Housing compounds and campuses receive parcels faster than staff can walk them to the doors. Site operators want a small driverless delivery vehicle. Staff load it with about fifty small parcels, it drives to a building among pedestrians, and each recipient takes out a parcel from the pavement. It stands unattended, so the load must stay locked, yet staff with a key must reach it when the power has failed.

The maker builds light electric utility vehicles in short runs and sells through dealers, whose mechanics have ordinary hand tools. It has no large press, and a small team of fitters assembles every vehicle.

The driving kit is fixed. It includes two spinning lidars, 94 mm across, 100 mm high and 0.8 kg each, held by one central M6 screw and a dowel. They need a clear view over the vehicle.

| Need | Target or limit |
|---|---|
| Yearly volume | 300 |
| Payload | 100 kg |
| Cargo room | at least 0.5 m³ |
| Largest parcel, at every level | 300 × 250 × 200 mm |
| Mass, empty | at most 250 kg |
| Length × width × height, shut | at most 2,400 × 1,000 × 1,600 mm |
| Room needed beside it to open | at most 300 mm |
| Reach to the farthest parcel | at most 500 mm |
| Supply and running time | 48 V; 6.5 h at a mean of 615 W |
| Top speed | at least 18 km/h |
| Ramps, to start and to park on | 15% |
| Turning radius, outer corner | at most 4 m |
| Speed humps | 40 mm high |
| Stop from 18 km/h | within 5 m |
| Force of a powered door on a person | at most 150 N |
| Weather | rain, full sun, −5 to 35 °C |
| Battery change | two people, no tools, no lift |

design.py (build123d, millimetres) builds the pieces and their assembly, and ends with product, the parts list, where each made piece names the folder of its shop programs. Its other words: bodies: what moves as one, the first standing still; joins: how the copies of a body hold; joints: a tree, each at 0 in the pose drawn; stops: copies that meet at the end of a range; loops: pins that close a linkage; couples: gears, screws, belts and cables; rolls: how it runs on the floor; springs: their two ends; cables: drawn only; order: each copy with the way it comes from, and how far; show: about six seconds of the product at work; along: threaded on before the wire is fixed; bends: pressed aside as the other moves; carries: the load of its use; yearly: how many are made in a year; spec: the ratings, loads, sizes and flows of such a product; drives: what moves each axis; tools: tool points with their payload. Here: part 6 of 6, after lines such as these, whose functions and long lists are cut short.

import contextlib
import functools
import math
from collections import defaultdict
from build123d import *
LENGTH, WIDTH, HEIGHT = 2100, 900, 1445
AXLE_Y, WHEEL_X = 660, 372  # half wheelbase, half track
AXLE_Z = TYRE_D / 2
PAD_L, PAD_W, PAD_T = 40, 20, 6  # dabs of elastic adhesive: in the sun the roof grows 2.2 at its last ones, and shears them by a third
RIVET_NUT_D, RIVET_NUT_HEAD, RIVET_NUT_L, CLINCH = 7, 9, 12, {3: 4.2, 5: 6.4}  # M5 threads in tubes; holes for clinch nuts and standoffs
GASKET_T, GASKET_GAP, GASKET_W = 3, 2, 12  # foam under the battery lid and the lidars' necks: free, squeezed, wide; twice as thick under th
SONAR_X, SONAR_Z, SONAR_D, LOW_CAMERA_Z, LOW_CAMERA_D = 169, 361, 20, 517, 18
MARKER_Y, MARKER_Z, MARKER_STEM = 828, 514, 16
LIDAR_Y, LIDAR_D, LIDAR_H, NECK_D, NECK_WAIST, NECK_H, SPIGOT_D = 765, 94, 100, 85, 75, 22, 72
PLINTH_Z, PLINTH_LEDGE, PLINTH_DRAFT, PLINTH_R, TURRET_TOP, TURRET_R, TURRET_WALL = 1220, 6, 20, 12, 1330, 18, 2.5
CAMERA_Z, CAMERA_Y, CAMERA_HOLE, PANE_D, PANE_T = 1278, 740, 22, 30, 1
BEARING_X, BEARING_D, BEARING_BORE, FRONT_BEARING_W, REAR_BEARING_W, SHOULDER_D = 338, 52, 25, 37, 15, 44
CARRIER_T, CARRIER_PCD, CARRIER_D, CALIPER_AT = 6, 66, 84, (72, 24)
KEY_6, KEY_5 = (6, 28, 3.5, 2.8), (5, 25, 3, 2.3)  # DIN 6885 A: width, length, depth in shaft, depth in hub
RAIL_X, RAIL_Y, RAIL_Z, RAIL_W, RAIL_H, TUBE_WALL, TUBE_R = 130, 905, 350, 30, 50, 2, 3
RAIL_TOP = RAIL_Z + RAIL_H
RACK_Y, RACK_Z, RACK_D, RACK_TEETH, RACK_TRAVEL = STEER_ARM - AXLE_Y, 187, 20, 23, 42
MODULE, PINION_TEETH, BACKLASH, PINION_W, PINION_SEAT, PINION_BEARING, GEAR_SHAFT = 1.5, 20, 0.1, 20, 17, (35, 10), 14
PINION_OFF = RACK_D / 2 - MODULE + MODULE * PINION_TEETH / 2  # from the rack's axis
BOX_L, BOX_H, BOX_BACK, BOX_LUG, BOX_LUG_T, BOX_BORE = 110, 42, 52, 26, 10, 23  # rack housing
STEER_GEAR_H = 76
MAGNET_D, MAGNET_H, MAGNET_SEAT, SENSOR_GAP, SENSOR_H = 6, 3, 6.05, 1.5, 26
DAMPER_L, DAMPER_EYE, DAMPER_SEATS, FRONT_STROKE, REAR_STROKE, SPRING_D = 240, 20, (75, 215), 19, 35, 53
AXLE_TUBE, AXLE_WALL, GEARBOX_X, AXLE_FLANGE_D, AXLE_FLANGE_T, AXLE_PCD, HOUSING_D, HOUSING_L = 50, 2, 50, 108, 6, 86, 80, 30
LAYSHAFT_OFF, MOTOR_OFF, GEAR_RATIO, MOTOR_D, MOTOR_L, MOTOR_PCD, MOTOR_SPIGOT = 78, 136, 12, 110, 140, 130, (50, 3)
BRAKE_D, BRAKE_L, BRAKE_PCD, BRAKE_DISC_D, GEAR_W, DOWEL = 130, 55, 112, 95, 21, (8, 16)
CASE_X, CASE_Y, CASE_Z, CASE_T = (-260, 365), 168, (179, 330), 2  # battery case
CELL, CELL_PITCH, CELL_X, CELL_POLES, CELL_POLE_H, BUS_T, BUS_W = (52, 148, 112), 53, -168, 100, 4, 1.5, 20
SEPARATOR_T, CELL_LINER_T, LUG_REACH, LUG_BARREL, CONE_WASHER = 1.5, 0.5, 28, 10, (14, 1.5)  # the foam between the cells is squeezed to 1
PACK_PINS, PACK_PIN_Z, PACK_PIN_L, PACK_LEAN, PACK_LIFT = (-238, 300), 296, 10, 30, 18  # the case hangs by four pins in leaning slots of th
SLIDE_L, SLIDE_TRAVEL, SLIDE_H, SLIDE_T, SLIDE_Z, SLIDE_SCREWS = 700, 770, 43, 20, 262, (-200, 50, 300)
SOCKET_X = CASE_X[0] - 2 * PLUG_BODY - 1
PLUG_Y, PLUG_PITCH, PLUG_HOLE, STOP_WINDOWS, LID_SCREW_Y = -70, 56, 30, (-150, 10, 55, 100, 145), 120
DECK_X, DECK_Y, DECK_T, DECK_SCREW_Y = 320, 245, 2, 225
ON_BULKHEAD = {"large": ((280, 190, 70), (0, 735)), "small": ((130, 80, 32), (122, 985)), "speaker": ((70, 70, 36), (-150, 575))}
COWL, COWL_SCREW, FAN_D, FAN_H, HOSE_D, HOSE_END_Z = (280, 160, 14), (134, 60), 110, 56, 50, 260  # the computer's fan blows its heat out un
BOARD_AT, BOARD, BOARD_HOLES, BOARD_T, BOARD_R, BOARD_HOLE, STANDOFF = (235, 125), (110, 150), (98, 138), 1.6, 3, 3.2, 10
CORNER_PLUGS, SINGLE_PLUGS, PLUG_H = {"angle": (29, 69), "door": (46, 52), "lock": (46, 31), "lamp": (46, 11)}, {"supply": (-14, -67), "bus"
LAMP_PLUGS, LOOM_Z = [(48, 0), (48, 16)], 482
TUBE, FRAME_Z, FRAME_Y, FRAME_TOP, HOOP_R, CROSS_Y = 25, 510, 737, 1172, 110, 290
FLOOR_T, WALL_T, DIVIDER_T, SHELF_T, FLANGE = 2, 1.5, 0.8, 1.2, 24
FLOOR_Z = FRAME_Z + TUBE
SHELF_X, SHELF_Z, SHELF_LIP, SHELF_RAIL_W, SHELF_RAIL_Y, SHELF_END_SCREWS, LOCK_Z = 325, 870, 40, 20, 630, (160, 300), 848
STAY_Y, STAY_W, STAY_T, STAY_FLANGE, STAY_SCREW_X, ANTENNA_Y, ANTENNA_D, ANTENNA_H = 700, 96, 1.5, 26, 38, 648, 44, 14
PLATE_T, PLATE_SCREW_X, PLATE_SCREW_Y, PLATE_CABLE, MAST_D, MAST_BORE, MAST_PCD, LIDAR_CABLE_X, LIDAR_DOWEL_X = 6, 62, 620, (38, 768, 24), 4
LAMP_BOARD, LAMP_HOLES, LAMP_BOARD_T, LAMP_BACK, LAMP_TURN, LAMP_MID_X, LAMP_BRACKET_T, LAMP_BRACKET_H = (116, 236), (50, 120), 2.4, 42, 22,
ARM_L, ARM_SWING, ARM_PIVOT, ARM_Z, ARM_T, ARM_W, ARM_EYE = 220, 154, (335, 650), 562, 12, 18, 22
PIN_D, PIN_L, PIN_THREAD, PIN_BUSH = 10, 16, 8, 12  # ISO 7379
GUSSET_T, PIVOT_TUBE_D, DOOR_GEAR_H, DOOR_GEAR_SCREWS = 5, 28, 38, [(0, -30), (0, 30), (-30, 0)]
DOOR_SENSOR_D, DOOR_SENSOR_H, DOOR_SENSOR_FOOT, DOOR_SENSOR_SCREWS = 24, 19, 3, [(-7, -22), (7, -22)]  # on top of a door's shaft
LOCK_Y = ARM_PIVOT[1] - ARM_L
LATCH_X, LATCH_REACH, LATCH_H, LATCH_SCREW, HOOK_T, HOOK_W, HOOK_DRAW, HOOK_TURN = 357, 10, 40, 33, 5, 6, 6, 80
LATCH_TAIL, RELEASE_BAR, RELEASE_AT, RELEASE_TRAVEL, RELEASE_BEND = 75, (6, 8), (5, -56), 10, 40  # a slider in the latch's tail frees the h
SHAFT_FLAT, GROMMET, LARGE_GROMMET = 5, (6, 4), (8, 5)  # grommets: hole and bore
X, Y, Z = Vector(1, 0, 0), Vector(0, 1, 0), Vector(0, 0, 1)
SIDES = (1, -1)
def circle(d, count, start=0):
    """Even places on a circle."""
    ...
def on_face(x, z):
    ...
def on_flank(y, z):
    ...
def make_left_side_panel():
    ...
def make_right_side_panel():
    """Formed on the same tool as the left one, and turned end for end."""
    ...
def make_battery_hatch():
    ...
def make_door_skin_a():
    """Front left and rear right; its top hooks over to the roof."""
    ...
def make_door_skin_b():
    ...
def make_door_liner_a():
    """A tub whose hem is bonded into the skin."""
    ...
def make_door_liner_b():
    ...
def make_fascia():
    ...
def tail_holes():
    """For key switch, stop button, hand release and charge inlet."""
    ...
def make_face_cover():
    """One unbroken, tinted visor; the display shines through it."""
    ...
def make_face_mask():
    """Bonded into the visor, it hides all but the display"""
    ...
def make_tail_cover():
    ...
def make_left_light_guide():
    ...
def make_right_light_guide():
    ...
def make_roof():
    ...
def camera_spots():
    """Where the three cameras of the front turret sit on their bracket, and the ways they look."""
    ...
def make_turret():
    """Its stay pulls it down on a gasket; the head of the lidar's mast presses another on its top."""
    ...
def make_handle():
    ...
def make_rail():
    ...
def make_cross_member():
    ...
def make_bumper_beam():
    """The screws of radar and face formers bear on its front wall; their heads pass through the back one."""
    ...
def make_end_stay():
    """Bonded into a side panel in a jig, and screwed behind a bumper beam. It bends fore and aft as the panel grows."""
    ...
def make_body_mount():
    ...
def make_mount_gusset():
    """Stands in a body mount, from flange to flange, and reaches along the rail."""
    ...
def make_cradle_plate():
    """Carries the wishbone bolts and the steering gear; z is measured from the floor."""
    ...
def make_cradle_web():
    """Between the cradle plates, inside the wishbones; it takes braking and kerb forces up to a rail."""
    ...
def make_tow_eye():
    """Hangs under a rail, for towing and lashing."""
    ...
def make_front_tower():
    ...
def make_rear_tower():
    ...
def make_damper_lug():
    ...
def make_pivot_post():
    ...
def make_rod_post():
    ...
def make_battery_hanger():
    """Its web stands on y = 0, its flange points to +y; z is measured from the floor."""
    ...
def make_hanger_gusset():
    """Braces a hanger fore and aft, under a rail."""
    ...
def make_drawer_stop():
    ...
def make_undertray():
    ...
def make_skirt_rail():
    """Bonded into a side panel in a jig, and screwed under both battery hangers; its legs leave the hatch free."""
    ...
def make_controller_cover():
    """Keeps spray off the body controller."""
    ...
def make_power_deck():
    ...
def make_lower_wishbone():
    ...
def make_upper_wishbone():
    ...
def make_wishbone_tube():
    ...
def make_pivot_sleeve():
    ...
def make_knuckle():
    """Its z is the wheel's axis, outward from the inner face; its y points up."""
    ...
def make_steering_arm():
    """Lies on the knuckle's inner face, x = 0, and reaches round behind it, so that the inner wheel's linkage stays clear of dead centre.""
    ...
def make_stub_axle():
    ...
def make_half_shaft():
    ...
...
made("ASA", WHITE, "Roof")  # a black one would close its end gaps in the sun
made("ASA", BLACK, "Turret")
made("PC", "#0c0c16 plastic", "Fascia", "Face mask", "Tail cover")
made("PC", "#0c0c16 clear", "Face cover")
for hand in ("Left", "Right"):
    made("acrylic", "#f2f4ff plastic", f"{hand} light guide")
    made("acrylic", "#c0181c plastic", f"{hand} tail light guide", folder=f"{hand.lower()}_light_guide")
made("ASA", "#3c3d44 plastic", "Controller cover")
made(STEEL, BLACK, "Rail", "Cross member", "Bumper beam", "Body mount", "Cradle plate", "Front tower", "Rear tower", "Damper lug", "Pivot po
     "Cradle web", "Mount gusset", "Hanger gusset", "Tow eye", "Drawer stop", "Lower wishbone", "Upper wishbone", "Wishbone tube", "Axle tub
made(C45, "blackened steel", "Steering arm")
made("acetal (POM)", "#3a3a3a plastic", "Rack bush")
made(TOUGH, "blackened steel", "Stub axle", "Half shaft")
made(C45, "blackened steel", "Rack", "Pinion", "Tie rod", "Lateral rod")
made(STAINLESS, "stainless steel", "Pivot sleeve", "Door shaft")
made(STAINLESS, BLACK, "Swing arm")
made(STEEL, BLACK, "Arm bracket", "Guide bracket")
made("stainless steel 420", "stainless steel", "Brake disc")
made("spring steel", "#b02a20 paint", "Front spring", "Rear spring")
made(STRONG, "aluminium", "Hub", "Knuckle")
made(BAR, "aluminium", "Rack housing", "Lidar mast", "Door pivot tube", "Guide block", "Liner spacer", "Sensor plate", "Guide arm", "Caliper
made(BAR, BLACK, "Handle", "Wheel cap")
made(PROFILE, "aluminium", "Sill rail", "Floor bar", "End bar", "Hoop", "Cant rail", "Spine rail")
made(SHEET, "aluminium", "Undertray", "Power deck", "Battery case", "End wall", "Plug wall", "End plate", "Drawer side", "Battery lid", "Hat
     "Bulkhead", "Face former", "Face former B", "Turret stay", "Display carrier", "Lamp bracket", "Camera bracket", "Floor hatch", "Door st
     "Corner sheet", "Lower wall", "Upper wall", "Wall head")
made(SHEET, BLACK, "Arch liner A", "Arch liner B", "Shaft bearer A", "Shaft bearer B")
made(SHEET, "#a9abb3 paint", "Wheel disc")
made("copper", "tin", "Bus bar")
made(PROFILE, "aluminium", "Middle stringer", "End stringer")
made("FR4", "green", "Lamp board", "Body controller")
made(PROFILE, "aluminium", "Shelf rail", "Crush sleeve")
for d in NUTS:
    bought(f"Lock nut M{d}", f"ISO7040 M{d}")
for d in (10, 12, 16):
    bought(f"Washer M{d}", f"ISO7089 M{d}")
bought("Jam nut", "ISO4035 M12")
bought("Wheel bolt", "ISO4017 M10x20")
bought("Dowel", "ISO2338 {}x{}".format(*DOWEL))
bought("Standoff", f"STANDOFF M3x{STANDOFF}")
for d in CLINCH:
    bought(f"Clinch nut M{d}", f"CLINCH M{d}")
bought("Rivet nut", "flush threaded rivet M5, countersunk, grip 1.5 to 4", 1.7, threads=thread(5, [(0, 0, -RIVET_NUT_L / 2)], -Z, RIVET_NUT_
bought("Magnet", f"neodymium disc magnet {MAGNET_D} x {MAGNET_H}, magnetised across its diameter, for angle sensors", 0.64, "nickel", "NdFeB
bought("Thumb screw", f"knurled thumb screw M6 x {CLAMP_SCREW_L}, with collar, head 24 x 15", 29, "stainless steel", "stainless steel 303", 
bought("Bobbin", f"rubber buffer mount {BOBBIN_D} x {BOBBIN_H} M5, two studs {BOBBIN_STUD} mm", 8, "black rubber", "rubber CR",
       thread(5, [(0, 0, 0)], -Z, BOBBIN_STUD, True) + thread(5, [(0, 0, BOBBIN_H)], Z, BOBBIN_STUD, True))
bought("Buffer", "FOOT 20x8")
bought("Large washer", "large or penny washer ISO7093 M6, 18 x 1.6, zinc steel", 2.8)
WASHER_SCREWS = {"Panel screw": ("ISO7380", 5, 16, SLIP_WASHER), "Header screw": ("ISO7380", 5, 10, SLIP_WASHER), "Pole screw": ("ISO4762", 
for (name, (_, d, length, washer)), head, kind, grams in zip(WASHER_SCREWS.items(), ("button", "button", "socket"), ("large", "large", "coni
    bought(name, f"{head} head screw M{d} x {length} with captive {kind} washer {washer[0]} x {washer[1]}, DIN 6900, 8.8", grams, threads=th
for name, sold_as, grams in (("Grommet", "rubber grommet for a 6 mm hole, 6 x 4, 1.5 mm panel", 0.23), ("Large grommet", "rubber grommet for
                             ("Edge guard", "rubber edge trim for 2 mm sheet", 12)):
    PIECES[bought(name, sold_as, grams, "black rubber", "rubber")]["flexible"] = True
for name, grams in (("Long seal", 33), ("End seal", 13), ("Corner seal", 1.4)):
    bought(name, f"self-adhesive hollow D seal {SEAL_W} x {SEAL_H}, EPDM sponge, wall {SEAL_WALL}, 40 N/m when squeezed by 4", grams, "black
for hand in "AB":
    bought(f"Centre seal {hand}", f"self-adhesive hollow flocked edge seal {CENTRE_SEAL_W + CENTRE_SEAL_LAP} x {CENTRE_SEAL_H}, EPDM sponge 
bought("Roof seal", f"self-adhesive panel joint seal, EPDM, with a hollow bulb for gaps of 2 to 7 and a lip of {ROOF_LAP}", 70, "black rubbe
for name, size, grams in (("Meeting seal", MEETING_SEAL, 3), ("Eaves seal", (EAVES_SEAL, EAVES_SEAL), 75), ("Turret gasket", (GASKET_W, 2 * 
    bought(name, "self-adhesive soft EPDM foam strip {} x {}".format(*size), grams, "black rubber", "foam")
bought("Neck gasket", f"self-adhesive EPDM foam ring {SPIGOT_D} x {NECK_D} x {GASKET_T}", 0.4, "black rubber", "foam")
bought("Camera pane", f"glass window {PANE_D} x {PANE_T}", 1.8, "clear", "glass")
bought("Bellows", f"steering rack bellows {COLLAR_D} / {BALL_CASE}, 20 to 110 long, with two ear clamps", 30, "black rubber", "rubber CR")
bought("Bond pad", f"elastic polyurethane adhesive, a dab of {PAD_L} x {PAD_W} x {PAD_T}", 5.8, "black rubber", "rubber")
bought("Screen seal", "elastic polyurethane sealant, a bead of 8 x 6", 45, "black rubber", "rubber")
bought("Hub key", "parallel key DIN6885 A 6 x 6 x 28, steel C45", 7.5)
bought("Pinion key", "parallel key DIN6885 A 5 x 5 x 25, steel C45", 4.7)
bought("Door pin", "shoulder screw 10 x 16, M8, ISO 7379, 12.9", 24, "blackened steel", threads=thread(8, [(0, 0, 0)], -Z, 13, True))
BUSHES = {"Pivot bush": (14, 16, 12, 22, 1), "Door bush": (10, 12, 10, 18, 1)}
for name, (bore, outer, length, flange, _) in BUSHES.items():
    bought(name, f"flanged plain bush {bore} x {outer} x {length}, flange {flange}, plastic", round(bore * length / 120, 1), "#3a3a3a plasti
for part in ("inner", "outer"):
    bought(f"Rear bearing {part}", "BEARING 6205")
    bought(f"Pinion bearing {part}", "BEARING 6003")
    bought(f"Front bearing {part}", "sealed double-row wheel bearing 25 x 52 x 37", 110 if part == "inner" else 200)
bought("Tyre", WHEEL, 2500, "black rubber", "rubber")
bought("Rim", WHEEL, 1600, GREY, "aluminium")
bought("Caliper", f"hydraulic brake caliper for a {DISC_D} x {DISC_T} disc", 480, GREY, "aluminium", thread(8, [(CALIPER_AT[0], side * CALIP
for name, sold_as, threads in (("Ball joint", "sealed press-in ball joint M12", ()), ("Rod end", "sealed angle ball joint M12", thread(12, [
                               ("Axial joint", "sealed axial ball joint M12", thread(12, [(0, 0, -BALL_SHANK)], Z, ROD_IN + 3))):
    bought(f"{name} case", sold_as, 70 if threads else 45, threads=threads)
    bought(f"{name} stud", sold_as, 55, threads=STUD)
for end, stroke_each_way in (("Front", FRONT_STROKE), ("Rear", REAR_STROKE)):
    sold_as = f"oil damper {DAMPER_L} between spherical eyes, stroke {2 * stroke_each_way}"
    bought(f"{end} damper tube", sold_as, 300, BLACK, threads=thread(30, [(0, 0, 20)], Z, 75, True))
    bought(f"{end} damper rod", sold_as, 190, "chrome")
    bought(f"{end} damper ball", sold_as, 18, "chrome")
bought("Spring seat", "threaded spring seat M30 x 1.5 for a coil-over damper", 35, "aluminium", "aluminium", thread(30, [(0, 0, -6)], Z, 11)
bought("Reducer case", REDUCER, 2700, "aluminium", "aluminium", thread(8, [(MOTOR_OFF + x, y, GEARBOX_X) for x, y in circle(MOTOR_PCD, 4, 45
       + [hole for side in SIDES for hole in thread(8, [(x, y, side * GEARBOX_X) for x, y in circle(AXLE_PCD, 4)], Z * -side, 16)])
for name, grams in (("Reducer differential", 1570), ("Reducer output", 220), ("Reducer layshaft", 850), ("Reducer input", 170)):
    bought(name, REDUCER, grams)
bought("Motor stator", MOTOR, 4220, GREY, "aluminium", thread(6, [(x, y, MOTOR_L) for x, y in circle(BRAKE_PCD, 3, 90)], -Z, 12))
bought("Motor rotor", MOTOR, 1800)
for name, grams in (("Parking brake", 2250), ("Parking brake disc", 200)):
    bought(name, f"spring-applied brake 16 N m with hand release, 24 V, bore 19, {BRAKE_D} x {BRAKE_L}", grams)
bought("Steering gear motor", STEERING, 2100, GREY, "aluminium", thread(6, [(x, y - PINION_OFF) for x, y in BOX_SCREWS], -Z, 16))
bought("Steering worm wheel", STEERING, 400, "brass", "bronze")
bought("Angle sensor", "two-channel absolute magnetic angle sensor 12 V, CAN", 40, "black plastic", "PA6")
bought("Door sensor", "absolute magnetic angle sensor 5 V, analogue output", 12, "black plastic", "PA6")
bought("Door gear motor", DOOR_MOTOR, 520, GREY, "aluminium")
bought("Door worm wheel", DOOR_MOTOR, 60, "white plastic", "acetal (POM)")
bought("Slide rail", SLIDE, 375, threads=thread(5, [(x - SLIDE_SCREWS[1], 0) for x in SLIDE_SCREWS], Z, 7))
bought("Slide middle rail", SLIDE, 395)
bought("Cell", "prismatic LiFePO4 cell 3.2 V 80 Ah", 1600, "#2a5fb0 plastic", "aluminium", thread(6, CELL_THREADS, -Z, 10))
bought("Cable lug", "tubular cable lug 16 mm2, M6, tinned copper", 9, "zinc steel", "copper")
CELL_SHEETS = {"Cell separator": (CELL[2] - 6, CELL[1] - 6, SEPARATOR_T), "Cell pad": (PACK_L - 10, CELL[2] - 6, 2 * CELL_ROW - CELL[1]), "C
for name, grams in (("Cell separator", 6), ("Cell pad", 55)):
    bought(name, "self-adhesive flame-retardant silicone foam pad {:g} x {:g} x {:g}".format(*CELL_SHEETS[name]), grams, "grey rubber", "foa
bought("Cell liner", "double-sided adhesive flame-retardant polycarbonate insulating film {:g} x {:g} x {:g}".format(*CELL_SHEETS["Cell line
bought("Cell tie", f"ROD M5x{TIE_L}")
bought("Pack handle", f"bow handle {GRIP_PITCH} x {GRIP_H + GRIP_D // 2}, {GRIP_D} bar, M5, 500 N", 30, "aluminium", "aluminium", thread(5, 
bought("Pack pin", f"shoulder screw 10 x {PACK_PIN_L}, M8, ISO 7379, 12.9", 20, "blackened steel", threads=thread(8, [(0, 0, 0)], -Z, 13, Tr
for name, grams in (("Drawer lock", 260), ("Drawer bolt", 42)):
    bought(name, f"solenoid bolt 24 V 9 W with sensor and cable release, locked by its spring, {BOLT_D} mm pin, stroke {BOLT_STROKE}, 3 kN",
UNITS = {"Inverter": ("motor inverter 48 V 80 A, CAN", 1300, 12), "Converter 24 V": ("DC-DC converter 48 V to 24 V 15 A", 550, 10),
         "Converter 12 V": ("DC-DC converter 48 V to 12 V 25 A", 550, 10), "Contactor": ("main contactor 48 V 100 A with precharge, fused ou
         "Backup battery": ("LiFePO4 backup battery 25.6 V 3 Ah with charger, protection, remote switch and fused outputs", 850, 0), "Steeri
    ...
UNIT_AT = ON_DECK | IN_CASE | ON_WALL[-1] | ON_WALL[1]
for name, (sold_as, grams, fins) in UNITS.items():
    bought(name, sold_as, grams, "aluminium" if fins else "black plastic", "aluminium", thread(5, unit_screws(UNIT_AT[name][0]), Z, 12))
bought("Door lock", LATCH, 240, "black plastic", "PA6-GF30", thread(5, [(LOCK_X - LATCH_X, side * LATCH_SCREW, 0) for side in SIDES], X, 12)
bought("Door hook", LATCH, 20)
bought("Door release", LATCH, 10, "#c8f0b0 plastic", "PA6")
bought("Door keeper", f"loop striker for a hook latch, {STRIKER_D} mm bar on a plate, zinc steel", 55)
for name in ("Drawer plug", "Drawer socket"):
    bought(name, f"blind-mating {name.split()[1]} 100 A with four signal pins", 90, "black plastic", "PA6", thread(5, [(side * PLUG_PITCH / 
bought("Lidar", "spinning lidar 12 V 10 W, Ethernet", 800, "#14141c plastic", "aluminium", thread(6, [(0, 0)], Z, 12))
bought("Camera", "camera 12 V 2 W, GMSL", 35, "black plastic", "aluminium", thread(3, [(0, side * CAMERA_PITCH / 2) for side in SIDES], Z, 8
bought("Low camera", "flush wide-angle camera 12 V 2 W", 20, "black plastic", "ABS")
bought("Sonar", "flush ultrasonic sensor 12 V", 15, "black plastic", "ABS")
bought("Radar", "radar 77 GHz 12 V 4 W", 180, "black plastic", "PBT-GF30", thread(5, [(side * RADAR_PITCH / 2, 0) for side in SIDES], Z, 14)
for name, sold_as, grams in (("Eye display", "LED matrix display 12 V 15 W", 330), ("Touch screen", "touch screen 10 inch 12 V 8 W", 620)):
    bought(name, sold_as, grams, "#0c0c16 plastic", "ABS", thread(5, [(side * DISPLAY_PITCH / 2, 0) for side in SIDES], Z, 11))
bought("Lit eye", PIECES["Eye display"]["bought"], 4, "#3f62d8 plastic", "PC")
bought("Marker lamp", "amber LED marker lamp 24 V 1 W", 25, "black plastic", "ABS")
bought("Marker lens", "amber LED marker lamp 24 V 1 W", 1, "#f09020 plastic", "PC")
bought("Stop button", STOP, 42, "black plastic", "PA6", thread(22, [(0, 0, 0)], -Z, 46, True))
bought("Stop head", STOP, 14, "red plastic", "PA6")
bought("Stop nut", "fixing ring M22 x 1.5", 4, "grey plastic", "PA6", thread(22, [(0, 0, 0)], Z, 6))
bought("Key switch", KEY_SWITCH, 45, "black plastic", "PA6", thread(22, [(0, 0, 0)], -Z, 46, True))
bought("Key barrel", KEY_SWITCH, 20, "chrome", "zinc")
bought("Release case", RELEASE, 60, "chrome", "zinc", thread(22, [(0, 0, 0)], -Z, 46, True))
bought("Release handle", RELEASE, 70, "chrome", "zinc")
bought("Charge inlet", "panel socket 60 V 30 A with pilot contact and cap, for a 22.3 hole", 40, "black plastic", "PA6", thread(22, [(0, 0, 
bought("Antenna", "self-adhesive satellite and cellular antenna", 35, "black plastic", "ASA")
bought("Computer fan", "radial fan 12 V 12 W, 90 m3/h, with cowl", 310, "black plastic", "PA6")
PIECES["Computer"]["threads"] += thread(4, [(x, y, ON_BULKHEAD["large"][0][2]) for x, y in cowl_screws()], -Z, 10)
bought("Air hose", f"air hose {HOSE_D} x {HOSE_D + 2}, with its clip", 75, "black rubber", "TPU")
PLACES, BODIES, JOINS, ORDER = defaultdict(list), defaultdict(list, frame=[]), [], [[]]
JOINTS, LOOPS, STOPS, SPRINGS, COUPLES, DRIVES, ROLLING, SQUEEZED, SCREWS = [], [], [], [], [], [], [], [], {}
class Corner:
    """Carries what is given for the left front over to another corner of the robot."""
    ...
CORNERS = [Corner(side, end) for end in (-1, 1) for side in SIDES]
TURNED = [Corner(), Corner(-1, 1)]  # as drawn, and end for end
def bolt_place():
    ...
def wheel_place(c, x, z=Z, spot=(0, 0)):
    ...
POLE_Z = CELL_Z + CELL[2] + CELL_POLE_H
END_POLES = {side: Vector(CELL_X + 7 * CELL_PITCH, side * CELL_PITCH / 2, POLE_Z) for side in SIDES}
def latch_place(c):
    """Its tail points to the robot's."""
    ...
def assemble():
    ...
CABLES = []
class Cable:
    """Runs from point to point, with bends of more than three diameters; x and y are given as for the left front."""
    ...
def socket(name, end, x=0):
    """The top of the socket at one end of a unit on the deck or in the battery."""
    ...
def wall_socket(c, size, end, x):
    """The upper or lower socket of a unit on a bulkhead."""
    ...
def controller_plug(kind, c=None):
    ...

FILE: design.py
def wire_power():
    orange, under_lid = "#e06a10 plastic", CASE_Z[1] - 6
    for side, name in ((-1, "Main fuse"), (1, "Battery manager")):
        pole, plug_y = END_POLES[side] + (LUG_REACH, 0, (LUG_BARREL + BUS_T) / 2), PLUG_Y + side * 6
        near, far = socket(name, -side), socket(name, side)
        Cable(8, pole, body="battery pack", finish=orange).by(X * 15).over(pole.Z, near)
        Cable(8, far, body="battery pack", finish=orange).z(under_lid).x(0).to((CELL_X + 60, plug_y, under_lid)).x(CASE_X[0] + 30).z(SLIDE_Z).x(CASE_X[0])
        Cable(8, (SOCKET_X, plug_y, SLIDE_Z), finish=orange).x(-DECK_X - 25 - side * 6).z(LOOM_Z + side * 5).into(socket("Contactor", -1, side * 6 - 12))
        # A loom with a tap on each bar of its row, drawn to the farthest one
        Cable(4, socket("Battery manager", side, -18), body="battery pack").over(under_lid - 10, Vector(CELL_X + CELL_PITCH / 2, side * (CELL_ROW + CELL_POLES / 2), POLE_Z + BUS_T))
    Cable(3, socket("Battery manager", 1, 18), body="battery pack").z(under_lid).y(CASE_Y - 6).x(CASE_X[0] + 14).y(PLUG_Y).z(SLIDE_Z + 10).x(CASE_X[0])
    Cable(3, (SOCKET_X, PLUG_Y, SLIDE_Z - 10)).x(-DECK_X - 50).z(LOOM_Z + 16).into(socket("Steering driver", 1, -22))
    for d, x, z, to in ((11, 12, 502, socket("Inverter", -1, -30)), (6, 4, 516, socket("Converter 24 V", 1, -30)), (6, -4, 524, socket("Converter 12 V", 1, -30)),
                        (6, -12, 508, socket("Steering driver", 1, 15))):
        Cable(d, socket("Contactor", 1, x), finish=orange).over(z, to)
    Cable(5, socket("Converter 24 V", -1, -30)).over(LOOM_Z, socket("Backup battery", -1))
    for x, z, to in ((-16, 506, controller_plug("supply")), (-8, 500, socket("Brake actuator", 1, -10)), (4, 490, socket("Contactor", -1, 14))):
        Cable(5, socket("Backup battery", 1, x)).over(z, to)
    Cable(3, socket("Inverter", -1, 10)).z(LOOM_Z + 8).into(socket("Steering driver", 1, -10))
    for x, z, to in ((25, 8, controller_plug("bus")), (38, 12, socket("Brake actuator", 1, -19))):
        Cable(4, socket("Inverter", -1, x)).over(LOOM_Z + z, to)
    Cable(4, bolt_place().from_local_coords((-25, 0, 16))).x(-DECK_X - 10).z(LOOM_Z + 12).y(DECK_Y - 20).into(controller_plug("drawer"), (X, Y, Z))


def wire_running_gear():
    box = Vector(GEARBOX_X + 50, AXLE_Y + MOTOR_OFF + 25, AXLE_Z + MOTOR_D / 2 + 7)  # the back of the motor's terminal box
    brake = Vector(GEARBOX_X + MOTOR_L + BRAKE_L / 2, AXLE_Y + MOTOR_OFF, AXLE_Z + BRAKE_D / 2)
    Cable(4, brake, body="rear axle").over(brake.Z + 36, box + (35, -25, 9))
    for d, start, lane, finish in ((11, box, 22, "#e06a10 plastic"), (6, box + X * 14, 36, "black rubber")):
        Cable(d, start, body="rear axle", finish=finish).by(Y * 5).loop_to("frame", (lane, FRAME_Y + 30, LOOM_Z - 2)).into(socket("Inverter", 1, lane))
    motor_end, sensor_top = Vector(-30, RACK_Y + PINION_OFF + 164, RACK_Z - (BOX_H + STEER_GEAR_H) / 2), Vector(0, RACK_Y + PINION_OFF, RACK_Z + BOX_H / 2 + SENSOR_H)
    Cable(7, motor_end).by(Y * 30).z(LOOM_Z - 14).into(socket("Steering driver", -1, -12))
    Cable(4, sensor_top).z(LOOM_Z - 26).into(socket("Steering driver", -1, 24))
    for c in CORNERS:
        port = wheel_place(c, BEARING_X + CARRIER_T - 10, spot=(93, 0)).origin
        hose = Cable(5, port, c, f"{c.name} knuckle" if c.end < 0 else "rear axle").by(c(-X) * 24).by(Z * 30).loop_to("frame", c(RAIL_X + 50, 130 - AXLE_Y, RAIL_TOP + 35))
        outlet = socket("Brake actuator", c.end, c.side * 8 + 8)
        hose.x(86).y(-DECK_Y + 20 - 4 * c.side).z(LOOM_Z + 22).into(outlet, (X, Y, Z) if c.end > 0 else (X, Z))


def wire_body():
    for c in CORNERS:
        motor_end = c(ARM_PIVOT[0] - 24, 133 - ARM_PIVOT[1], DOOR_GEAR_Z + DOOR_GEAR_H / 2)
        Cable(5, motor_end, c).by(c(Y) * 30).x(76).into(controller_plug("door", c))
        x, z = LOCK_WAYS[c.end > 0]
        lock = c(LATCH_X, -LOCK_Y, LOCK_Z - LATCH_H / 2) - Y * 25
        Cable(4, lock, Corner(c.side)).z(z).x(x).y(-FRAME_Y - 35).z(LOOM_Z - 12 * (c.end < 0)).x(69).into(controller_plug("lock", c))
        sensor = c(ARM_PIVOT[0] - DOOR_SENSOR_D / 2, -ARM_PIVOT[1], SENSOR_WAY[1])
        Cable(3, sensor, c).x(SENSOR_WAY[0]).y(-FRAME_Y - 35).z(LOOM_Z - 6).x(57).into(controller_plug("angle", c))
        board = c.on(lamp_plane()).offset(STANDOFF - LAMP_BRACKET_T - PLUG_H)
        feed, marker = (board.from_local_coords(spot) for spot in LAMP_PLUGS)
        Cable(4, feed, c).by(board.z_dir * -20).z(LOOM_Z).x(63).into(controller_plug("lamp", c))
        if c.end < 0:
            pod = c.on(on_flank(-MARKER_Y, MARKER_Z)).offset(-14)
            behind = marker - board.z_dir * 35
            Cable(3, pod.origin, c).by(pod.z_dir * -40).to((behind.X, behind.Y, RAIL_TOP + 30), behind, marker)
    key, stop, _, inlet = (TURNED[1].on(plane).offset(-46) for plane in tail_holes())
    for back, shift, lane, turn_y, port in ((stop, -5, -50, 236, socket("Contactor", 1, -21)), (stop, 5, 50, 240, controller_plug("stop")), (key, 0, 8, 242, socket("Contactor", 1, -27))):
        Cable(4, back.origin + X * shift).by(back.z_dir * -30).z(LOOM_Z - 18).to((lane, FRAME_Y + 80, LOOM_Z - 18)).y(turn_y).into(port, (X, Y, Z))
    Cable(8, inlet.origin).by(inlet.z_dir * -30).z(LOOM_Z - 8).to((-24, FRAME_Y + 80, LOOM_Z - 8)).y(DECK_Y + 5).over(LOOM_Z - 8, socket("Contactor", 1, 25))


def lay_release_cables():
    """Bowden cables, from the handle on the tail to the four latches and the drawer's bolt."""
    back = TURNED[1].on(tail_holes()[2]).offset(-46)
    *doors, drawer = (Cable(4, back.from_local_coords(spot), bend=RELEASE_BEND).by(back.z_dir * -110) for spot in circle(13, 5, -18))
    for c, cable in zip(CORNERS, doors):
        (x, z), tail = LOCK_WAYS[c.end > 0], latch_place(c).origin + Y * LATCH_TAIL
        cable.to((c.side * x, FRAME_Y + 50, z)).y(tail.Y + 135).to((tail.X, tail.Y + 80, z), tail + Y * 25, tail).pulls("hand release", f"{c.name} release")
    lock, beside_deck, high = bolt_place().from_local_coords((0, 0, 56)), 8 - DECK_X, RAIL_TOP + 50
    drawer.to((-84, RAIL_Y - 20, high)).y(CROSS_Y + 130).x(beside_deck).y(lock.Y - 55).to(lock - Y * 55, lock).pulls("hand release", "drawer bolt")


def wire_sensors(c):
    top, low = (functools.partial(wall_socket, c, "large", end) for end in SIDES)
    Cable(6, top(LIDAR_CABLE_X)).z(FRAME_TOP).to(c(LIDAR_CABLE_X, -LIDAR_Y, CAMERA_Z), c(LIDAR_CABLE_X, -LIDAR_Y, HEIGHT - LIDAR_H))
    for (spot, way), x in zip(camera_spots(), (-35, 44, -44)):
        lead = Cable(3, c(spot + way * 12 - Z * 13), c).z(PLINTH_Z + 16)
        lead.into(top(x), (Y, X, Z) if way.X else (X, Y, Z))
    display = c.on(display_plane())
    Cable(5, display.origin, c).by(display.z_dir * -30).into(top(0), (Y, Z))
    Cable(4, top(62), c).by(Z * 40).to(wall_socket(c, "small", -1, 0) - Z * 47, wall_socket(c, "small", -1, 0))
    Cable(4, c(0, -RAIL_Y - RAIL_W - 13, RAIL_Z + RAIL_H / 2 + 35), c).z(RAIL_TOP + 40).x(-30).y(-FRAME_Y - 80).z(FRAME_Z + 40).into(low(-30), (Y, Z))
    for x, z, lane in ((SONAR_X, SONAR_Z, 56), (-SONAR_X, SONAR_Z, -56), (0, LOW_CAMERA_Z, 32)):
        back = c.on(on_face(x, z)).offset(-24)
        Cable(3, back.origin, c).by(back.z_dir * -14).z(FRAME_Z + 60).into(low(lane), (X, Y, Z))
    Cable(3, wall_socket(c, "speaker", -1, 0), c).z(LOOM_Z + 14).into(low(-66), (X, Z))
    Cable(3, c(ANTENNA_D / 2, -ANTENNA_Y, FRAME_TOP + PLATE_T + 6), c).into(wall_socket(c, "small", 1, 0), (X, Y, Z))
    supply = socket("Converter 12 V", -1, 12) if c.end < 0 else socket("Backup battery", 1, 16)
    Cable(6, low(12), c).z(LOOM_Z - 10 if c.end < 0 else LOOM_Z).into(supply)


def wire_all():
    wire_power()
    wire_running_gear()
    wire_body()
    lay_release_cables()
    for c in TURNED:
        wire_sensors(c)
    socket_top = wall_socket(TURNED[0], "large", 1, -20)
    Cable(3, socket_top).over(socket_top.Z + 14, socket_top + (0, -80, -socket_top.Z + ON_BULKHEAD["large"][1][1] + FAN_D / 2 - 1))
    Cable(6, wall_socket(TURNED[0], "large", -1, 44)).z(LOOM_Z).into(wall_socket(TURNED[1], "large", -1, -44), (Y, Z))
    Cable(3, wall_socket(TURNED[1], "large", -1, 40)).z(LOOM_Z).into(socket("Inverter", 1, -40))


assemble()
wire_all()


def copies(name, piece):
    return [place * piece for place in PLACES[name]]


if __name__ == "__main__":
    assembly = Compound(children=[
        *copies("Left side panel", make_left_side_panel()),  # Left side panel
        *copies("Right side panel", make_right_side_panel()),  # Right side panel
        *copies("Battery hatch", make_battery_hatch()),  # Battery hatch
        *copies("Door skin A", make_door_skin_a()),  # Door skin A
        *copies("Door skin B", make_door_skin_b()),  # Door skin B
        *copies("Door liner A", make_door_liner_a()),  # Door liner A
        *copies("Door liner B", make_door_liner_b()),  # Door liner B
        *copies("Roof", make_roof()),  # Roof
        *copies("Turret", make_turret()),  # Turret
        *copies("Fascia", make_fascia()),  # Fascia
        *copies("Face cover", make_face_cover()),  # Face cover
        *copies("Tail cover", make_tail_cover()),  # Tail cover
        *copies("Left light guide", make_left_light_guide()),  # Left light guide
        *copies("Left tail light guide", make_left_light_guide()),  # Left tail light guide
        *copies("Right light guide", make_right_light_guide()),  # Right light guide
        *copies("Right tail light guide", make_right_light_guide()),  # Right tail light guide
        *copies("Face mask", make_face_mask()),  # Face mask
        *copies("Rail", make_rail()),  # Rail
        *copies("Cross member", make_cross_member()),  # Cross member
        *copies("Bumper beam", make_bumper_beam()),  # Bumper beam
        *copies("Body mount", make_body_mount()),  # Body mount
        *copies("Cradle plate", make_cradle_plate()),  # Cradle plate
        *copies("Cradle web", make_cradle_web()),  # Cradle web
        *copies("Tow eye", make_tow_eye()),  # Tow eye
        *copies("Front tower", make_front_tower()),  # Front tower
        *copies("Rear tower", make_rear_tower()),  # Rear tower
        *copies("Damper lug", make_damper_lug()),  # Damper lug
        *copies("Pivot post", make_pivot_post()),  # Pivot post
        *copies("Rod post", make_rod_post()),  # Rod post
        *copies("Battery hanger", make_battery_hanger()),  # Battery hanger
        *copies("Hanger gusset", make_hanger_gusset()),  # Hanger gusset
        *copies("Drawer stop", make_drawer_stop()),  # Drawer stop
        *copies("Lower wishbone", make_lower_wishbone()),  # Lower wishbone
        *copies("Upper wishbone", make_upper_wishbone()),  # Upper wishbone
        *copies("Wishbone tube", make_wishbone_tube()),  # Wishbone tube
        *copies("Axle tube", make_axle_tube()),  # Axle tube
        *copies("Axle flange", make_axle_flange()),  # Axle flange
        *copies("Bearing housing", make_bearing_housing()),  # Bearing housing
        *copies("Trailing link", make_trailing_link()),  # Trailing link
        *copies("Nose plate", make_nose_plate()),  # Nose plate
        *copies("Caliper carrier", make_caliper_carrier()),  # Caliper carrier
        *copies("Steering arm", make_steering_arm()),  # Steering arm
        *copies("Stub axle", make_stub_axle()),  # Stub axle
        *copies("Half shaft", make_half_shaft()),  # Half shaft
        *copies("Rack", make_rack()),  # Rack
        *copies("Pinion", make_pinion()),  # Pinion
        *copies("Tie rod", make_tie_rod()),  # Tie rod
        *copies("Lateral rod", make_lateral_rod()),  # Lateral rod
        *copies("Pivot sleeve", make_pivot_sleeve()),  # Pivot sleeve
        *copies("Door shaft", make_door_shaft()),  # Door shaft
        *copies("Swing arm", make_swing_arm()),  # Swing arm
        *copies("Arm bracket", make_arm_bracket()),  # Arm bracket
        *copies("Brake disc", make_brake_disc()),  # Brake disc
        *copies("Front spring", make_front_spring()),  # Front spring
        *copies("Rear spring", make_rear_spring()),  # Rear spring
        *copies("Hub", make_hub()),  # Hub
        *copies("Knuckle", make_knuckle()),  # Knuckle
        *copies("Rack housing", make_rack_housing()),  # Rack housing
        *copies("Lidar mast", make_lidar_mast()),  # Lidar mast
        *copies("Door pivot tube", make_door_pivot_tube()),  # Door pivot tube
        *copies("Guide block", make_guide_block()),  # Guide block
        *copies("Liner spacer", make_liner_spacer()),  # Liner spacer
        *copies("Sensor plate", make_sensor_plate()),  # Sensor plate
        *copies("Guide arm", make_guide_arm()),  # Guide arm
        *copies("Handle", make_handle()),  # Handle
        *copies("Wheel cap", make_wheel_cap()),  # Wheel cap
        *copies("Sill rail", make_sill_rail()),  # Sill rail
        *copies("Floor bar", make_floor_bar()),  # Floor bar
        *copies("End bar", make_end_bar()),  # End bar
        *copies("Hoop", make_hoop()),  # Hoop
        *copies("Cant rail", make_cant_rail()),  # Cant rail
        *copies("Spine rail", make_spine_rail()),  # Spine rail
        *copies("Undertray", make_undertray()),  # Undertray
        *copies("Power deck", make_power_deck()),  # Power deck
        *copies("Battery case", make_battery_case()),  # Battery case
        *copies("End wall", make_end_wall()),  # End wall
        *copies("Plug wall", make_plug_wall()),  # Plug wall
        *copies("End plate", make_end_plate()),  # End plate
        *copies("Drawer side", make_drawer_side()),  # Drawer side
        *copies("Battery lid", make_battery_lid()),  # Battery lid
        *copies("Hatch bracket", make_hatch_bracket()),  # Hatch bracket
        *copies("Roof former", make_roof_former()),  # Roof former
        *copies("Header lug", make_header_lug()),  # Header lug
        *copies("Door gusset", make_door_gusset()),  # Door gusset
        *copies("Floor", make_floor()),  # Floor
        *copies("Divider", make_divider()),  # Divider
        *copies("Shelf", make_shelf()),  # Shelf
        *copies("Bulkhead", make_bulkhead()),  # Bulkhead
        *copies("Face former", make_face_former()),  # Face former
        *copies("Face former B", make_face_former_b()),  # Face former B
        *copies("Turret stay", make_turret_stay()),  # Turret stay
        *copies("Controller cover", make_controller_cover()),  # Controller cover
        *copies("Display carrier", make_display_carrier()),  # Display carrier
        *copies("Lamp bracket", make_lamp_bracket()),  # Lamp bracket
        *copies("Camera bracket", make_camera_bracket()),  # Camera bracket
        *copies("Floor hatch", make_floor_hatch()),  # Floor hatch
        *copies("Door stiffener", make_door_stiffener()),  # Door stiffener
        *copies("Arch liner A", make_arch_liner_a()),  # Arch liner A
        *copies("Arch liner B", make_arch_liner_b()),  # Arch liner B
        *copies("Wheel disc", make_wheel_disc()),  # Wheel disc
        *copies("Bus bar", make_bus_bar()),  # Bus bar
        *copies("Middle stringer", make_middle_stringer()),  # Middle stringer
        *copies("End stringer", make_end_stringer()),  # End stringer
        *copies("Lamp board", make_lamp_board()),  # Lamp board
        *copies("Body controller", make_body_controller()),  # Body controller
        *copies("Shaft bearer A", make_shaft_bearer_a()),  # Shaft bearer A
        *copies("Shaft bearer B", make_shaft_bearer_b()),  # Shaft bearer B
        *copies("Guide bracket", make_guide_bracket()),  # Guide bracket
        *copies("Shelf rail", make_shelf_rail()),  # Shelf rail
        *copies("Crush sleeve", make_crush_sleeve()),  # Crush sleeve
        *copies("Mount gusset", make_mount_gusset()),  # Mount gusset
        *copies("Corner sheet", make_corner_sheet()),  # Corner sheet
        *copies("Lower wall", make_lower_wall()),  # Lower wall
        *copies("Upper wall", make_upper_wall()),  # Upper wall
        *copies("Wall head", make_wall_head()),  # Wall head

        *copies("End stay", make_end_stay()),  # End stay
        *copies("Skirt rail", make_skirt_rail()),  # Skirt rail
        *copies("Magnet holder", make_magnet_holder()),  # Magnet holder
        *copies("Pack boss", make_pack_boss()),  # Pack boss
        *copies("Door rail", make_door_rail()),  # Door rail
        *copies("Thumb screw", make_thumb_screw()),  # Thumb screw
        *copies("Bobbin", make_bobbin()),  # Bobbin
        *copies("Roof seal", make_roof_seal()),  # Roof seal
        *copies("Door sensor", make_door_sensor()),  # Door sensor
        *copies("Door release", make_door_release()),  # Door release
        *copies("Release case", make_release_case()),  # Release case
        *copies("Release handle", make_release_handle()),  # Release handle
        *copies("Lock nut M5", make_lock_nut(5)),  # Lock nut M5
        *copies("Lock nut M8", make_lock_nut(8)),  # Lock nut M8
        *copies("Lock nut M10", make_lock_nut(10)),  # Lock nut M10
        *copies("Lock nut M16", make_lock_nut(16)),  # Lock nut M16
        *copies("Washer M10", make_ring(10.5, 20, 2)),  # Washer M10
        *copies("Washer M12", make_ring(13, 24, 2.5)),  # Washer M12
        *copies("Washer M16", make_ring(17, 30, 3)),  # Washer M16
        *copies("Jam nut", make_jam_nut()),  # Jam nut
        *copies("Wheel bolt", make_wheel_bolt()),  # Wheel bolt
        *copies("Standoff", make_ring(3, CLINCH[3], STANDOFF)),  # Standoff
        *copies("Clinch nut M3", make_clinch_nut(3, 6.3, 1.5)),  # Clinch nut M3
        *copies("Clinch nut M5", make_clinch_nut(5, 8.7, 2)),  # Clinch nut M5
        *copies("Rivet nut", make_rivet_nut()),  # Rivet nut
        *copies("Magnet", make_magnet()),  # Magnet
        *copies("Buffer", make_buffer()),  # Buffer
        *copies("Large washer", make_ring(6.4, 18, 1.6)),  # Large washer
        *copies("Panel screw", make_washer_screw(*WASHER_SCREWS["Panel screw"])),  # Panel screw
        *copies("Header screw", make_washer_screw(*WASHER_SCREWS["Header screw"])),  # Header screw
        *copies("Grommet", make_grommet(*GROMMET)),  # Grommet
        *copies("Edge guard", make_edge_guard()),  # Edge guard
        *copies("Long seal", make_long_seal()),  # Long seal
        *copies("End seal", make_end_seal()),  # End seal
        *copies("Corner seal", make_corner_seal()),  # Corner seal
        *copies("Meeting seal", make_meeting_seal()),  # Meeting seal
        *copies("Centre seal A", make_centre_seal_a()),  # Centre seal A
        *copies("Centre seal B", make_centre_seal_b()),  # Centre seal B
        *copies("Eaves seal", make_eaves_seal()),  # Eaves seal
        *copies("Cell pad", make_sheet(*CELL_SHEETS["Cell pad"])),  # Cell pad
        *copies("Turret gasket", make_turret_gasket()),  # Turret gasket
        *copies("Lid gasket", make_lid_gasket()),  # Lid gasket
        *copies("Neck gasket", make_ring(SPIGOT_D, NECK_D, GASKET_T)),  # Neck gasket
        *copies("Camera pane", make_camera_pane()),  # Camera pane
        *copies("Hub key", make_key(KEY_6)),  # Hub key
        *copies("Dowel", make_dowel()),  # Dowel
        *copies("Bellows", make_bellows()),  # Bellows
        *copies("Bond pad", make_sheet(PAD_L, PAD_W, PAD_T)),  # Bond pad
        *copies("Pinion key", make_key(KEY_5)),  # Pinion key
        *copies("Door pin", make_shoulder_screw(PIN_D, PIN_L, PIN_THREAD, 13, 16, 7)),  # Door pin
        *copies("Pivot bush", make_bush(*BUSHES["Pivot bush"])),  # Pivot bush
        *copies("Door bush", make_bush(*BUSHES["Door bush"])),  # Door bush
        *copies("Rack bush", make_rack_bush()),  # Rack bush
        *copies("Rear bearing inner", make_inner_ring(BEARING_BORE, 33.6, REAR_BEARING_W)),  # Rear bearing inner
        *copies("Pinion bearing inner", make_inner_ring(PINION_SEAT, 22.8, PINION_BEARING[1])),  # Pinion bearing inner
        *copies("Front bearing inner", make_inner_ring(BEARING_BORE, 35, FRONT_BEARING_W)),  # Front bearing inner
        *copies("Rear bearing outer", make_outer_ring(33.6, BEARING_D, REAR_BEARING_W)),  # Rear bearing outer
        *copies("Pinion bearing outer", make_outer_ring(22.8, *PINION_BEARING)),  # Pinion bearing outer
        *copies("Front bearing outer", make_outer_ring(35, BEARING_D, FRONT_BEARING_W)),  # Front bearing outer
        *copies("Tyre", make_tyre()),  # Tyre
        *copies("Rim", make_rim()),  # Rim
        *copies("Caliper", make_caliper()),  # Caliper
        *copies("Ball joint case", make_ball_joint_case()),  # Ball joint case
        *copies("Ball joint stud", make_ball_stud()),  # Ball joint stud
        *copies("Rod end case", make_rod_end_case()),  # Rod end case
        *copies("Rod end stud", make_ball_stud()),  # Rod end stud
        *copies("Axial joint case", make_axial_joint_case()),  # Axial joint case
        *copies("Axial joint stud", make_ball_stud()),  # Axial joint stud
        *copies("Front damper tube", make_damper_tube(FRONT_STROKE)),  # Front damper tube
        *copies("Front damper rod", make_damper_rod()),  # Front damper rod
        *copies("Front damper ball", make_damper_ball()),  # Front damper ball
        *copies("Rear damper tube", make_damper_tube(REAR_STROKE)),  # Rear damper tube
        *copies("Rear damper rod", make_damper_rod()),  # Rear damper rod
        *copies("Rear damper ball", make_damper_ball()),  # Rear damper ball
        *copies("Spring seat", make_spring_seat()),  # Spring seat
        *copies("Reducer case", make_reducer_case()),  # Reducer case
        *copies("Reducer differential", make_reducer_differential()),  # Reducer differential
        *copies("Reducer output", make_reducer_output()),  # Reducer output
        *copies("Reducer layshaft", make_reducer_layshaft()),  # Reducer layshaft
        *copies("Reducer input", make_reducer_input()),  # Reducer input
        *copies("Motor stator", make_motor_stator()),  # Motor stator
        *copies("Motor rotor", make_motor_rotor()),  # Motor rotor
        *copies("Parking brake", make_parking_brake()),  # Parking brake
        *copies("Parking brake disc", make_parking_brake_disc()),  # Parking brake disc
        *copies("Steering gear motor", make_steering_gear_motor()),  # Steering gear motor
        *copies("Steering worm wheel", make_steering_worm_wheel()),  # Steering worm wheel
        *copies("Angle sensor", make_angle_sensor()),  # Angle sensor
        *copies("Door gear motor", make_door_gear_motor()),  # Door gear motor
        *copies("Door worm wheel", make_door_worm_wheel()),  # Door worm wheel
        *copies("Slide rail", make_slide_member()),  # Slide rail
        *copies("Slide middle rail", make_slide_middle()),  # Slide middle rail
        *copies("Cell", make_cell()),  # Cell
        *copies("Cell separator", make_sheet(*CELL_SHEETS["Cell separator"])),  # Cell separator
        *copies("Cell liner", make_sheet(*CELL_SHEETS["Cell liner"])),  # Cell liner
        *copies("Cell tie", make_threaded_rod()),  # Cell tie
        *copies("Pole screw", make_washer_screw(*WASHER_SCREWS["Pole screw"])),  # Pole screw
        *copies("Pack handle", make_pack_handle()),  # Pack handle
        *copies("Pack pin", make_shoulder_screw(PIN_D, PACK_PIN_L, PIN_THREAD, 13, 16, 7)),  # Pack pin
        *copies("Cable lug", make_cable_lug()),  # Cable lug
        *copies("Inverter", make_unit(UNIT_AT["Inverter"][0], UNITS["Inverter"][2])),  # Inverter
        *copies("Converter 24 V", make_unit(UNIT_AT["Converter 24 V"][0], UNITS["Converter 24 V"][2])),  # Converter 24 V
        *copies("Converter 12 V", make_unit(UNIT_AT["Converter 12 V"][0], UNITS["Converter 12 V"][2])),  # Converter 12 V
        *copies("Contactor", make_unit(UNIT_AT["Contactor"][0], UNITS["Contactor"][2])),  # Contactor
        *copies("Backup battery", make_unit(UNIT_AT["Backup battery"][0], UNITS["Backup battery"][2])),  # Backup battery
        *copies("Steering driver", make_unit(UNIT_AT["Steering driver"][0], UNITS["Steering driver"][2])),  # Steering driver
        *copies("Brake actuator", make_unit(UNIT_AT["Brake actuator"][0], UNITS["Brake actuator"][2])),  # Brake actuator
        *copies("Battery manager", make_unit(UNIT_AT["Battery manager"][0], UNITS["Battery manager"][2])),  # Battery manager
        *copies("Main fuse", make_unit(UNIT_AT["Main fuse"][0], UNITS["Main fuse"][2])),  # Main fuse
        *copies("Computer", make_computer()),  # Computer
        *copies("Fallback controller", make_unit(UNIT_AT["Fallback controller"][0], UNITS["Fallback controller"][2])),  # Fallback controller
        *copies("Inertial unit", make_unit(UNIT_AT["Inertial unit"][0], UNITS["Inertial unit"][2])),  # Inertial unit
        *copies("Router", make_unit(UNIT_AT["Router"][0], UNITS["Router"][2])),  # Router
        *copies("Door lock", make_door_lock()),  # Door lock
        *copies("Door hook", make_door_hook()),  # Door hook
        *copies("Door keeper", make_door_keeper()),  # Door keeper
        *copies("Drawer lock", make_drawer_lock()),  # Drawer lock
        *copies("Drawer bolt", make_drawer_bolt()),  # Drawer bolt
        *copies("Drawer plug", make_drawer_plug()),  # Drawer plug
        *copies("Drawer socket", make_drawer_socket()),  # Drawer socket
        *copies("Lidar", make_lidar()),  # Lidar
        *copies("Camera", make_camera()),  # Camera
        *copies("Low camera", make_flush_sensor(LOW_CAMERA_D)),  # Low camera
        *copies("Sonar", make_flush_sensor(SONAR_D)),  # Sonar
        *copies("Radar", make_radar()),  # Radar
        *copies("Eye display", make_eye_display()),  # Eye display
        *copies("Lit eye", make_lit_eye()),  # Lit eye
        *copies("Screen seal", make_screen_seal()),  # Screen seal
        *copies("Touch screen", make_touch_screen()),  # Touch screen
        *copies("Marker lamp", make_marker_lamp()),  # Marker lamp
        *copies("Marker lens", make_marker_lens()),  # Marker lens
        *copies("Stop button", make_stop_button()),  # Stop button
        *copies("Stop head", make_stop_head()),  # Stop head
        *copies("Key switch", make_key_switch()),  # Key switch
        *copies("Key barrel", make_key_barrel()),  # Key barrel
        *copies("Charge inlet", make_charge_inlet()),  # Charge inlet
        *copies("Antenna", make_antenna()),  # Antenna
        *copies("Computer fan", make_computer_fan()),  # Computer fan
        *copies("Air hose", make_ring(HOSE_D, HOSE_D + 2, HOSE_L)),  # Air hose
        *copies("Loudspeaker", make_unit(UNIT_AT["Loudspeaker"][0])),  # Loudspeaker
        *copies("Large grommet", make_grommet(*LARGE_GROMMET)),  # Large grommet
        *copies("Stop nut", make_ring(22, 29, 6)),  # Stop nut
        *copies("Cap screw M5x12", make_screw("ISO4762", 5, 12)),  # Cap screw M5x12
        *copies("Cap screw M4x12", make_screw("ISO4762", 4, 12)),  # Cap screw M4x12
        *copies("Cap screw M6x55", make_screw("ISO4762", 6, 55)),  # Cap screw M6x55
        *copies("Cap screw M8x16", make_screw("ISO4762", 8, 16)),  # Cap screw M8x16
        *copies("Cap screw M10x150", make_screw("ISO4762", 10, 150)),  # Cap screw M10x150
        *copies("Cap screw M10x45", make_screw("ISO4762", 10, 45)),  # Cap screw M10x45
        *copies("Cap screw M6x16", make_screw("ISO4762", 6, 16)),  # Cap screw M6x16
        *copies("Cap screw M8x20", make_screw("ISO4762", 8, 20)),  # Cap screw M8x20
        *copies("Button screw M5x12", make_screw("ISO7380", 5, 12)),  # Button screw M5x12
        *copies("Button screw M5x8", make_screw("ISO7380", 5, 8)),  # Button screw M5x8
        *copies("Button screw M5x10", make_screw("ISO7380", 5, 10)),  # Button screw M5x10
        *copies("Button screw M3x6", make_screw("ISO7380", 3, 6)),  # Button screw M3x6
        *copies("Button screw M5x16", make_screw("ISO7380", 5, 16)),  # Button screw M5x16
        *copies("Button screw M8x40", make_screw("ISO7380", 8, 40)),  # Button screw M8x40
        *copies("Cap screw M5x20", make_screw("ISO4762", 5, 20)),  # Cap screw M5x20
        *copies("Button screw M3x8", make_screw("ISO7380", 3, 8)),  # Button screw M3x8
        *copies("Cap screw M6x20", make_screw("ISO4762", 6, 20)),  # Cap screw M6x20
        *copies("Cap screw M5x45", make_screw("ISO4762", 5, 45)),  # Cap screw M5x45
        *copies("Cap screw M5x55", make_screw("ISO4762", 5, 55)),  # Cap screw M5x55
        *copies("Cap screw M8x35", make_screw("ISO4762", 8, 35)),  # Cap screw M8x35
        *copies("Cap screw M6x65", make_screw("ISO4762", 6, 65)),  # Cap screw M6x65
        *copies("Cap screw M6x12", make_screw("ISO4762", 6, 12)),  # Cap screw M6x12
        *copies("Countersunk screw M8x20", make_screw("ISO10642", 8, 20)),  # Countersunk screw M8x20
        *copies("Button screw M4x10", make_screw("ISO7380", 4, 10)),  # Button screw M4x10
        *copies("Button screw M4x20", make_screw("ISO7380", 4, 20)),  # Button screw M4x20
    ])

DOORS, LATCHES = ([f"{c.name} {what}" for c in CORNERS] for what in ("door arm", "latch"))
FRONT_SPRINGS = [f"{c.name} spring" for c in CORNERS[:2]]
PAYLOAD_KG = 100
product = {
    "name": "Self-driving parcel robot",
    "yearly": 300,
    "pieces": PIECES, "bodies": dict(BODIES), "joins": JOINS, "joints": JOINTS, "loops": LOOPS, "stops": STOPS, "couples": COUPLES, "springs": SPRINGS, "bends": SQUEEZED, "drives": DRIVES,
    "rolls": {"along": [0, -1, 0], "wheels": ROLLING, "driven_by": "left rear wheel"},
    # Rails: 48 V (51.2 V, 80 A fuse) from the cells through battery manager and drawer plug to the contactor's box. Behind the contactor: inverter (60 A) and steering driver (12 A).
    #   Ahead of it: both converters and the charge inlet (58 V, 30 A), so that a charger also wakes the robot, and opens its locks, when the pack is flat or out.
    #   24 V, 15 A from its converter through the backup battery to body controller, brake actuator, contactor coil and fallback controller; 12 V, 25 A from its converter to the computer.
    # Key switch: through the contactor's box and its cables, the remote switches of the backup battery and both converters; when it is off, nothing draws current.
    # Traction motor: inverter, 3 x 6 mm2; its encoder and the parking brake: the inverter's sensor input and brake output. Steering motor and angle sensor: steering driver.
    # Door motors with their counters, the angle sensors on the door shafts, latches with their sensors, drawer bolt and lamp boards: a plug each on the body controller; the marker lamps, which also signal turns, hang on the front lamp boards.
    # Lidars, cameras, radars, sonars, displays, loudspeakers, fan, inertial unit and router: the computer in front, the fallback controller behind, which also feed them.
    # CAN links both, the inverter, steering driver, brake actuator, body controller and, through the drawer plug, the battery manager, which opens its switch when that plug parts.
    # Stop button: one contact lies in the contactor's coil circuit and cuts traction and steering, and the parking brake drops; the other lies in the coil circuit of the
    #   body controller's relay and cuts doors, latches and drawer bolt. Service brakes, computers and lamps stay on.
    # Without any current: the keyed handle on the tail pulls five Bowden cables, which free the latches and the drawer; each latch also opens from inside its bay.
    "cables": [cable.entry() for cable in CABLES],
    "tools": [{"on": "Floor-1", "at": [0, 0, FLOOR_Z + FLOOR_T], "payload_kg": PAYLOAD_KG}],
    "carries": [{"on": ["Floor-1", "Floor hatch-1", "Floor hatch-2"], "newtons": PAYLOAD_KG * 10}, *[{"on": [f"Shelf-{k}"], "newtons": PAYLOAD_KG * 10 / 4} for k in (1, 2)]],
    "spec": {"grams": 229000, "size": [None, None, HEIGHT], "volts": 48, "watts": 615, "run_hours": 6.5},
    "order": ORDER[0],
    "show": [*[{"move": {door: ARM_SWING for door in pair}, "seconds": 1} for pair in (DOORS[:2], DOORS[2:])], {"move": {latch: HOOK_TURN for latch in LATCHES}, "seconds": 0.3},
             {"light": True, "move": {"differential": 270}, "seconds": 1.1},
             {"move": {"steering": 140, **{spring: 0.8 for spring in FRONT_SPRINGS}}, "seconds": 0.7}, {"move": {"steering": 0, **{spring: 0 for spring in FRONT_SPRINGS}}, "seconds": 0.7},
             {"move": {latch: 0 for latch in LATCHES}, "seconds": 0.3}, {"move": {door: 0 for door in DOORS}, "seconds": 1.2}],
}
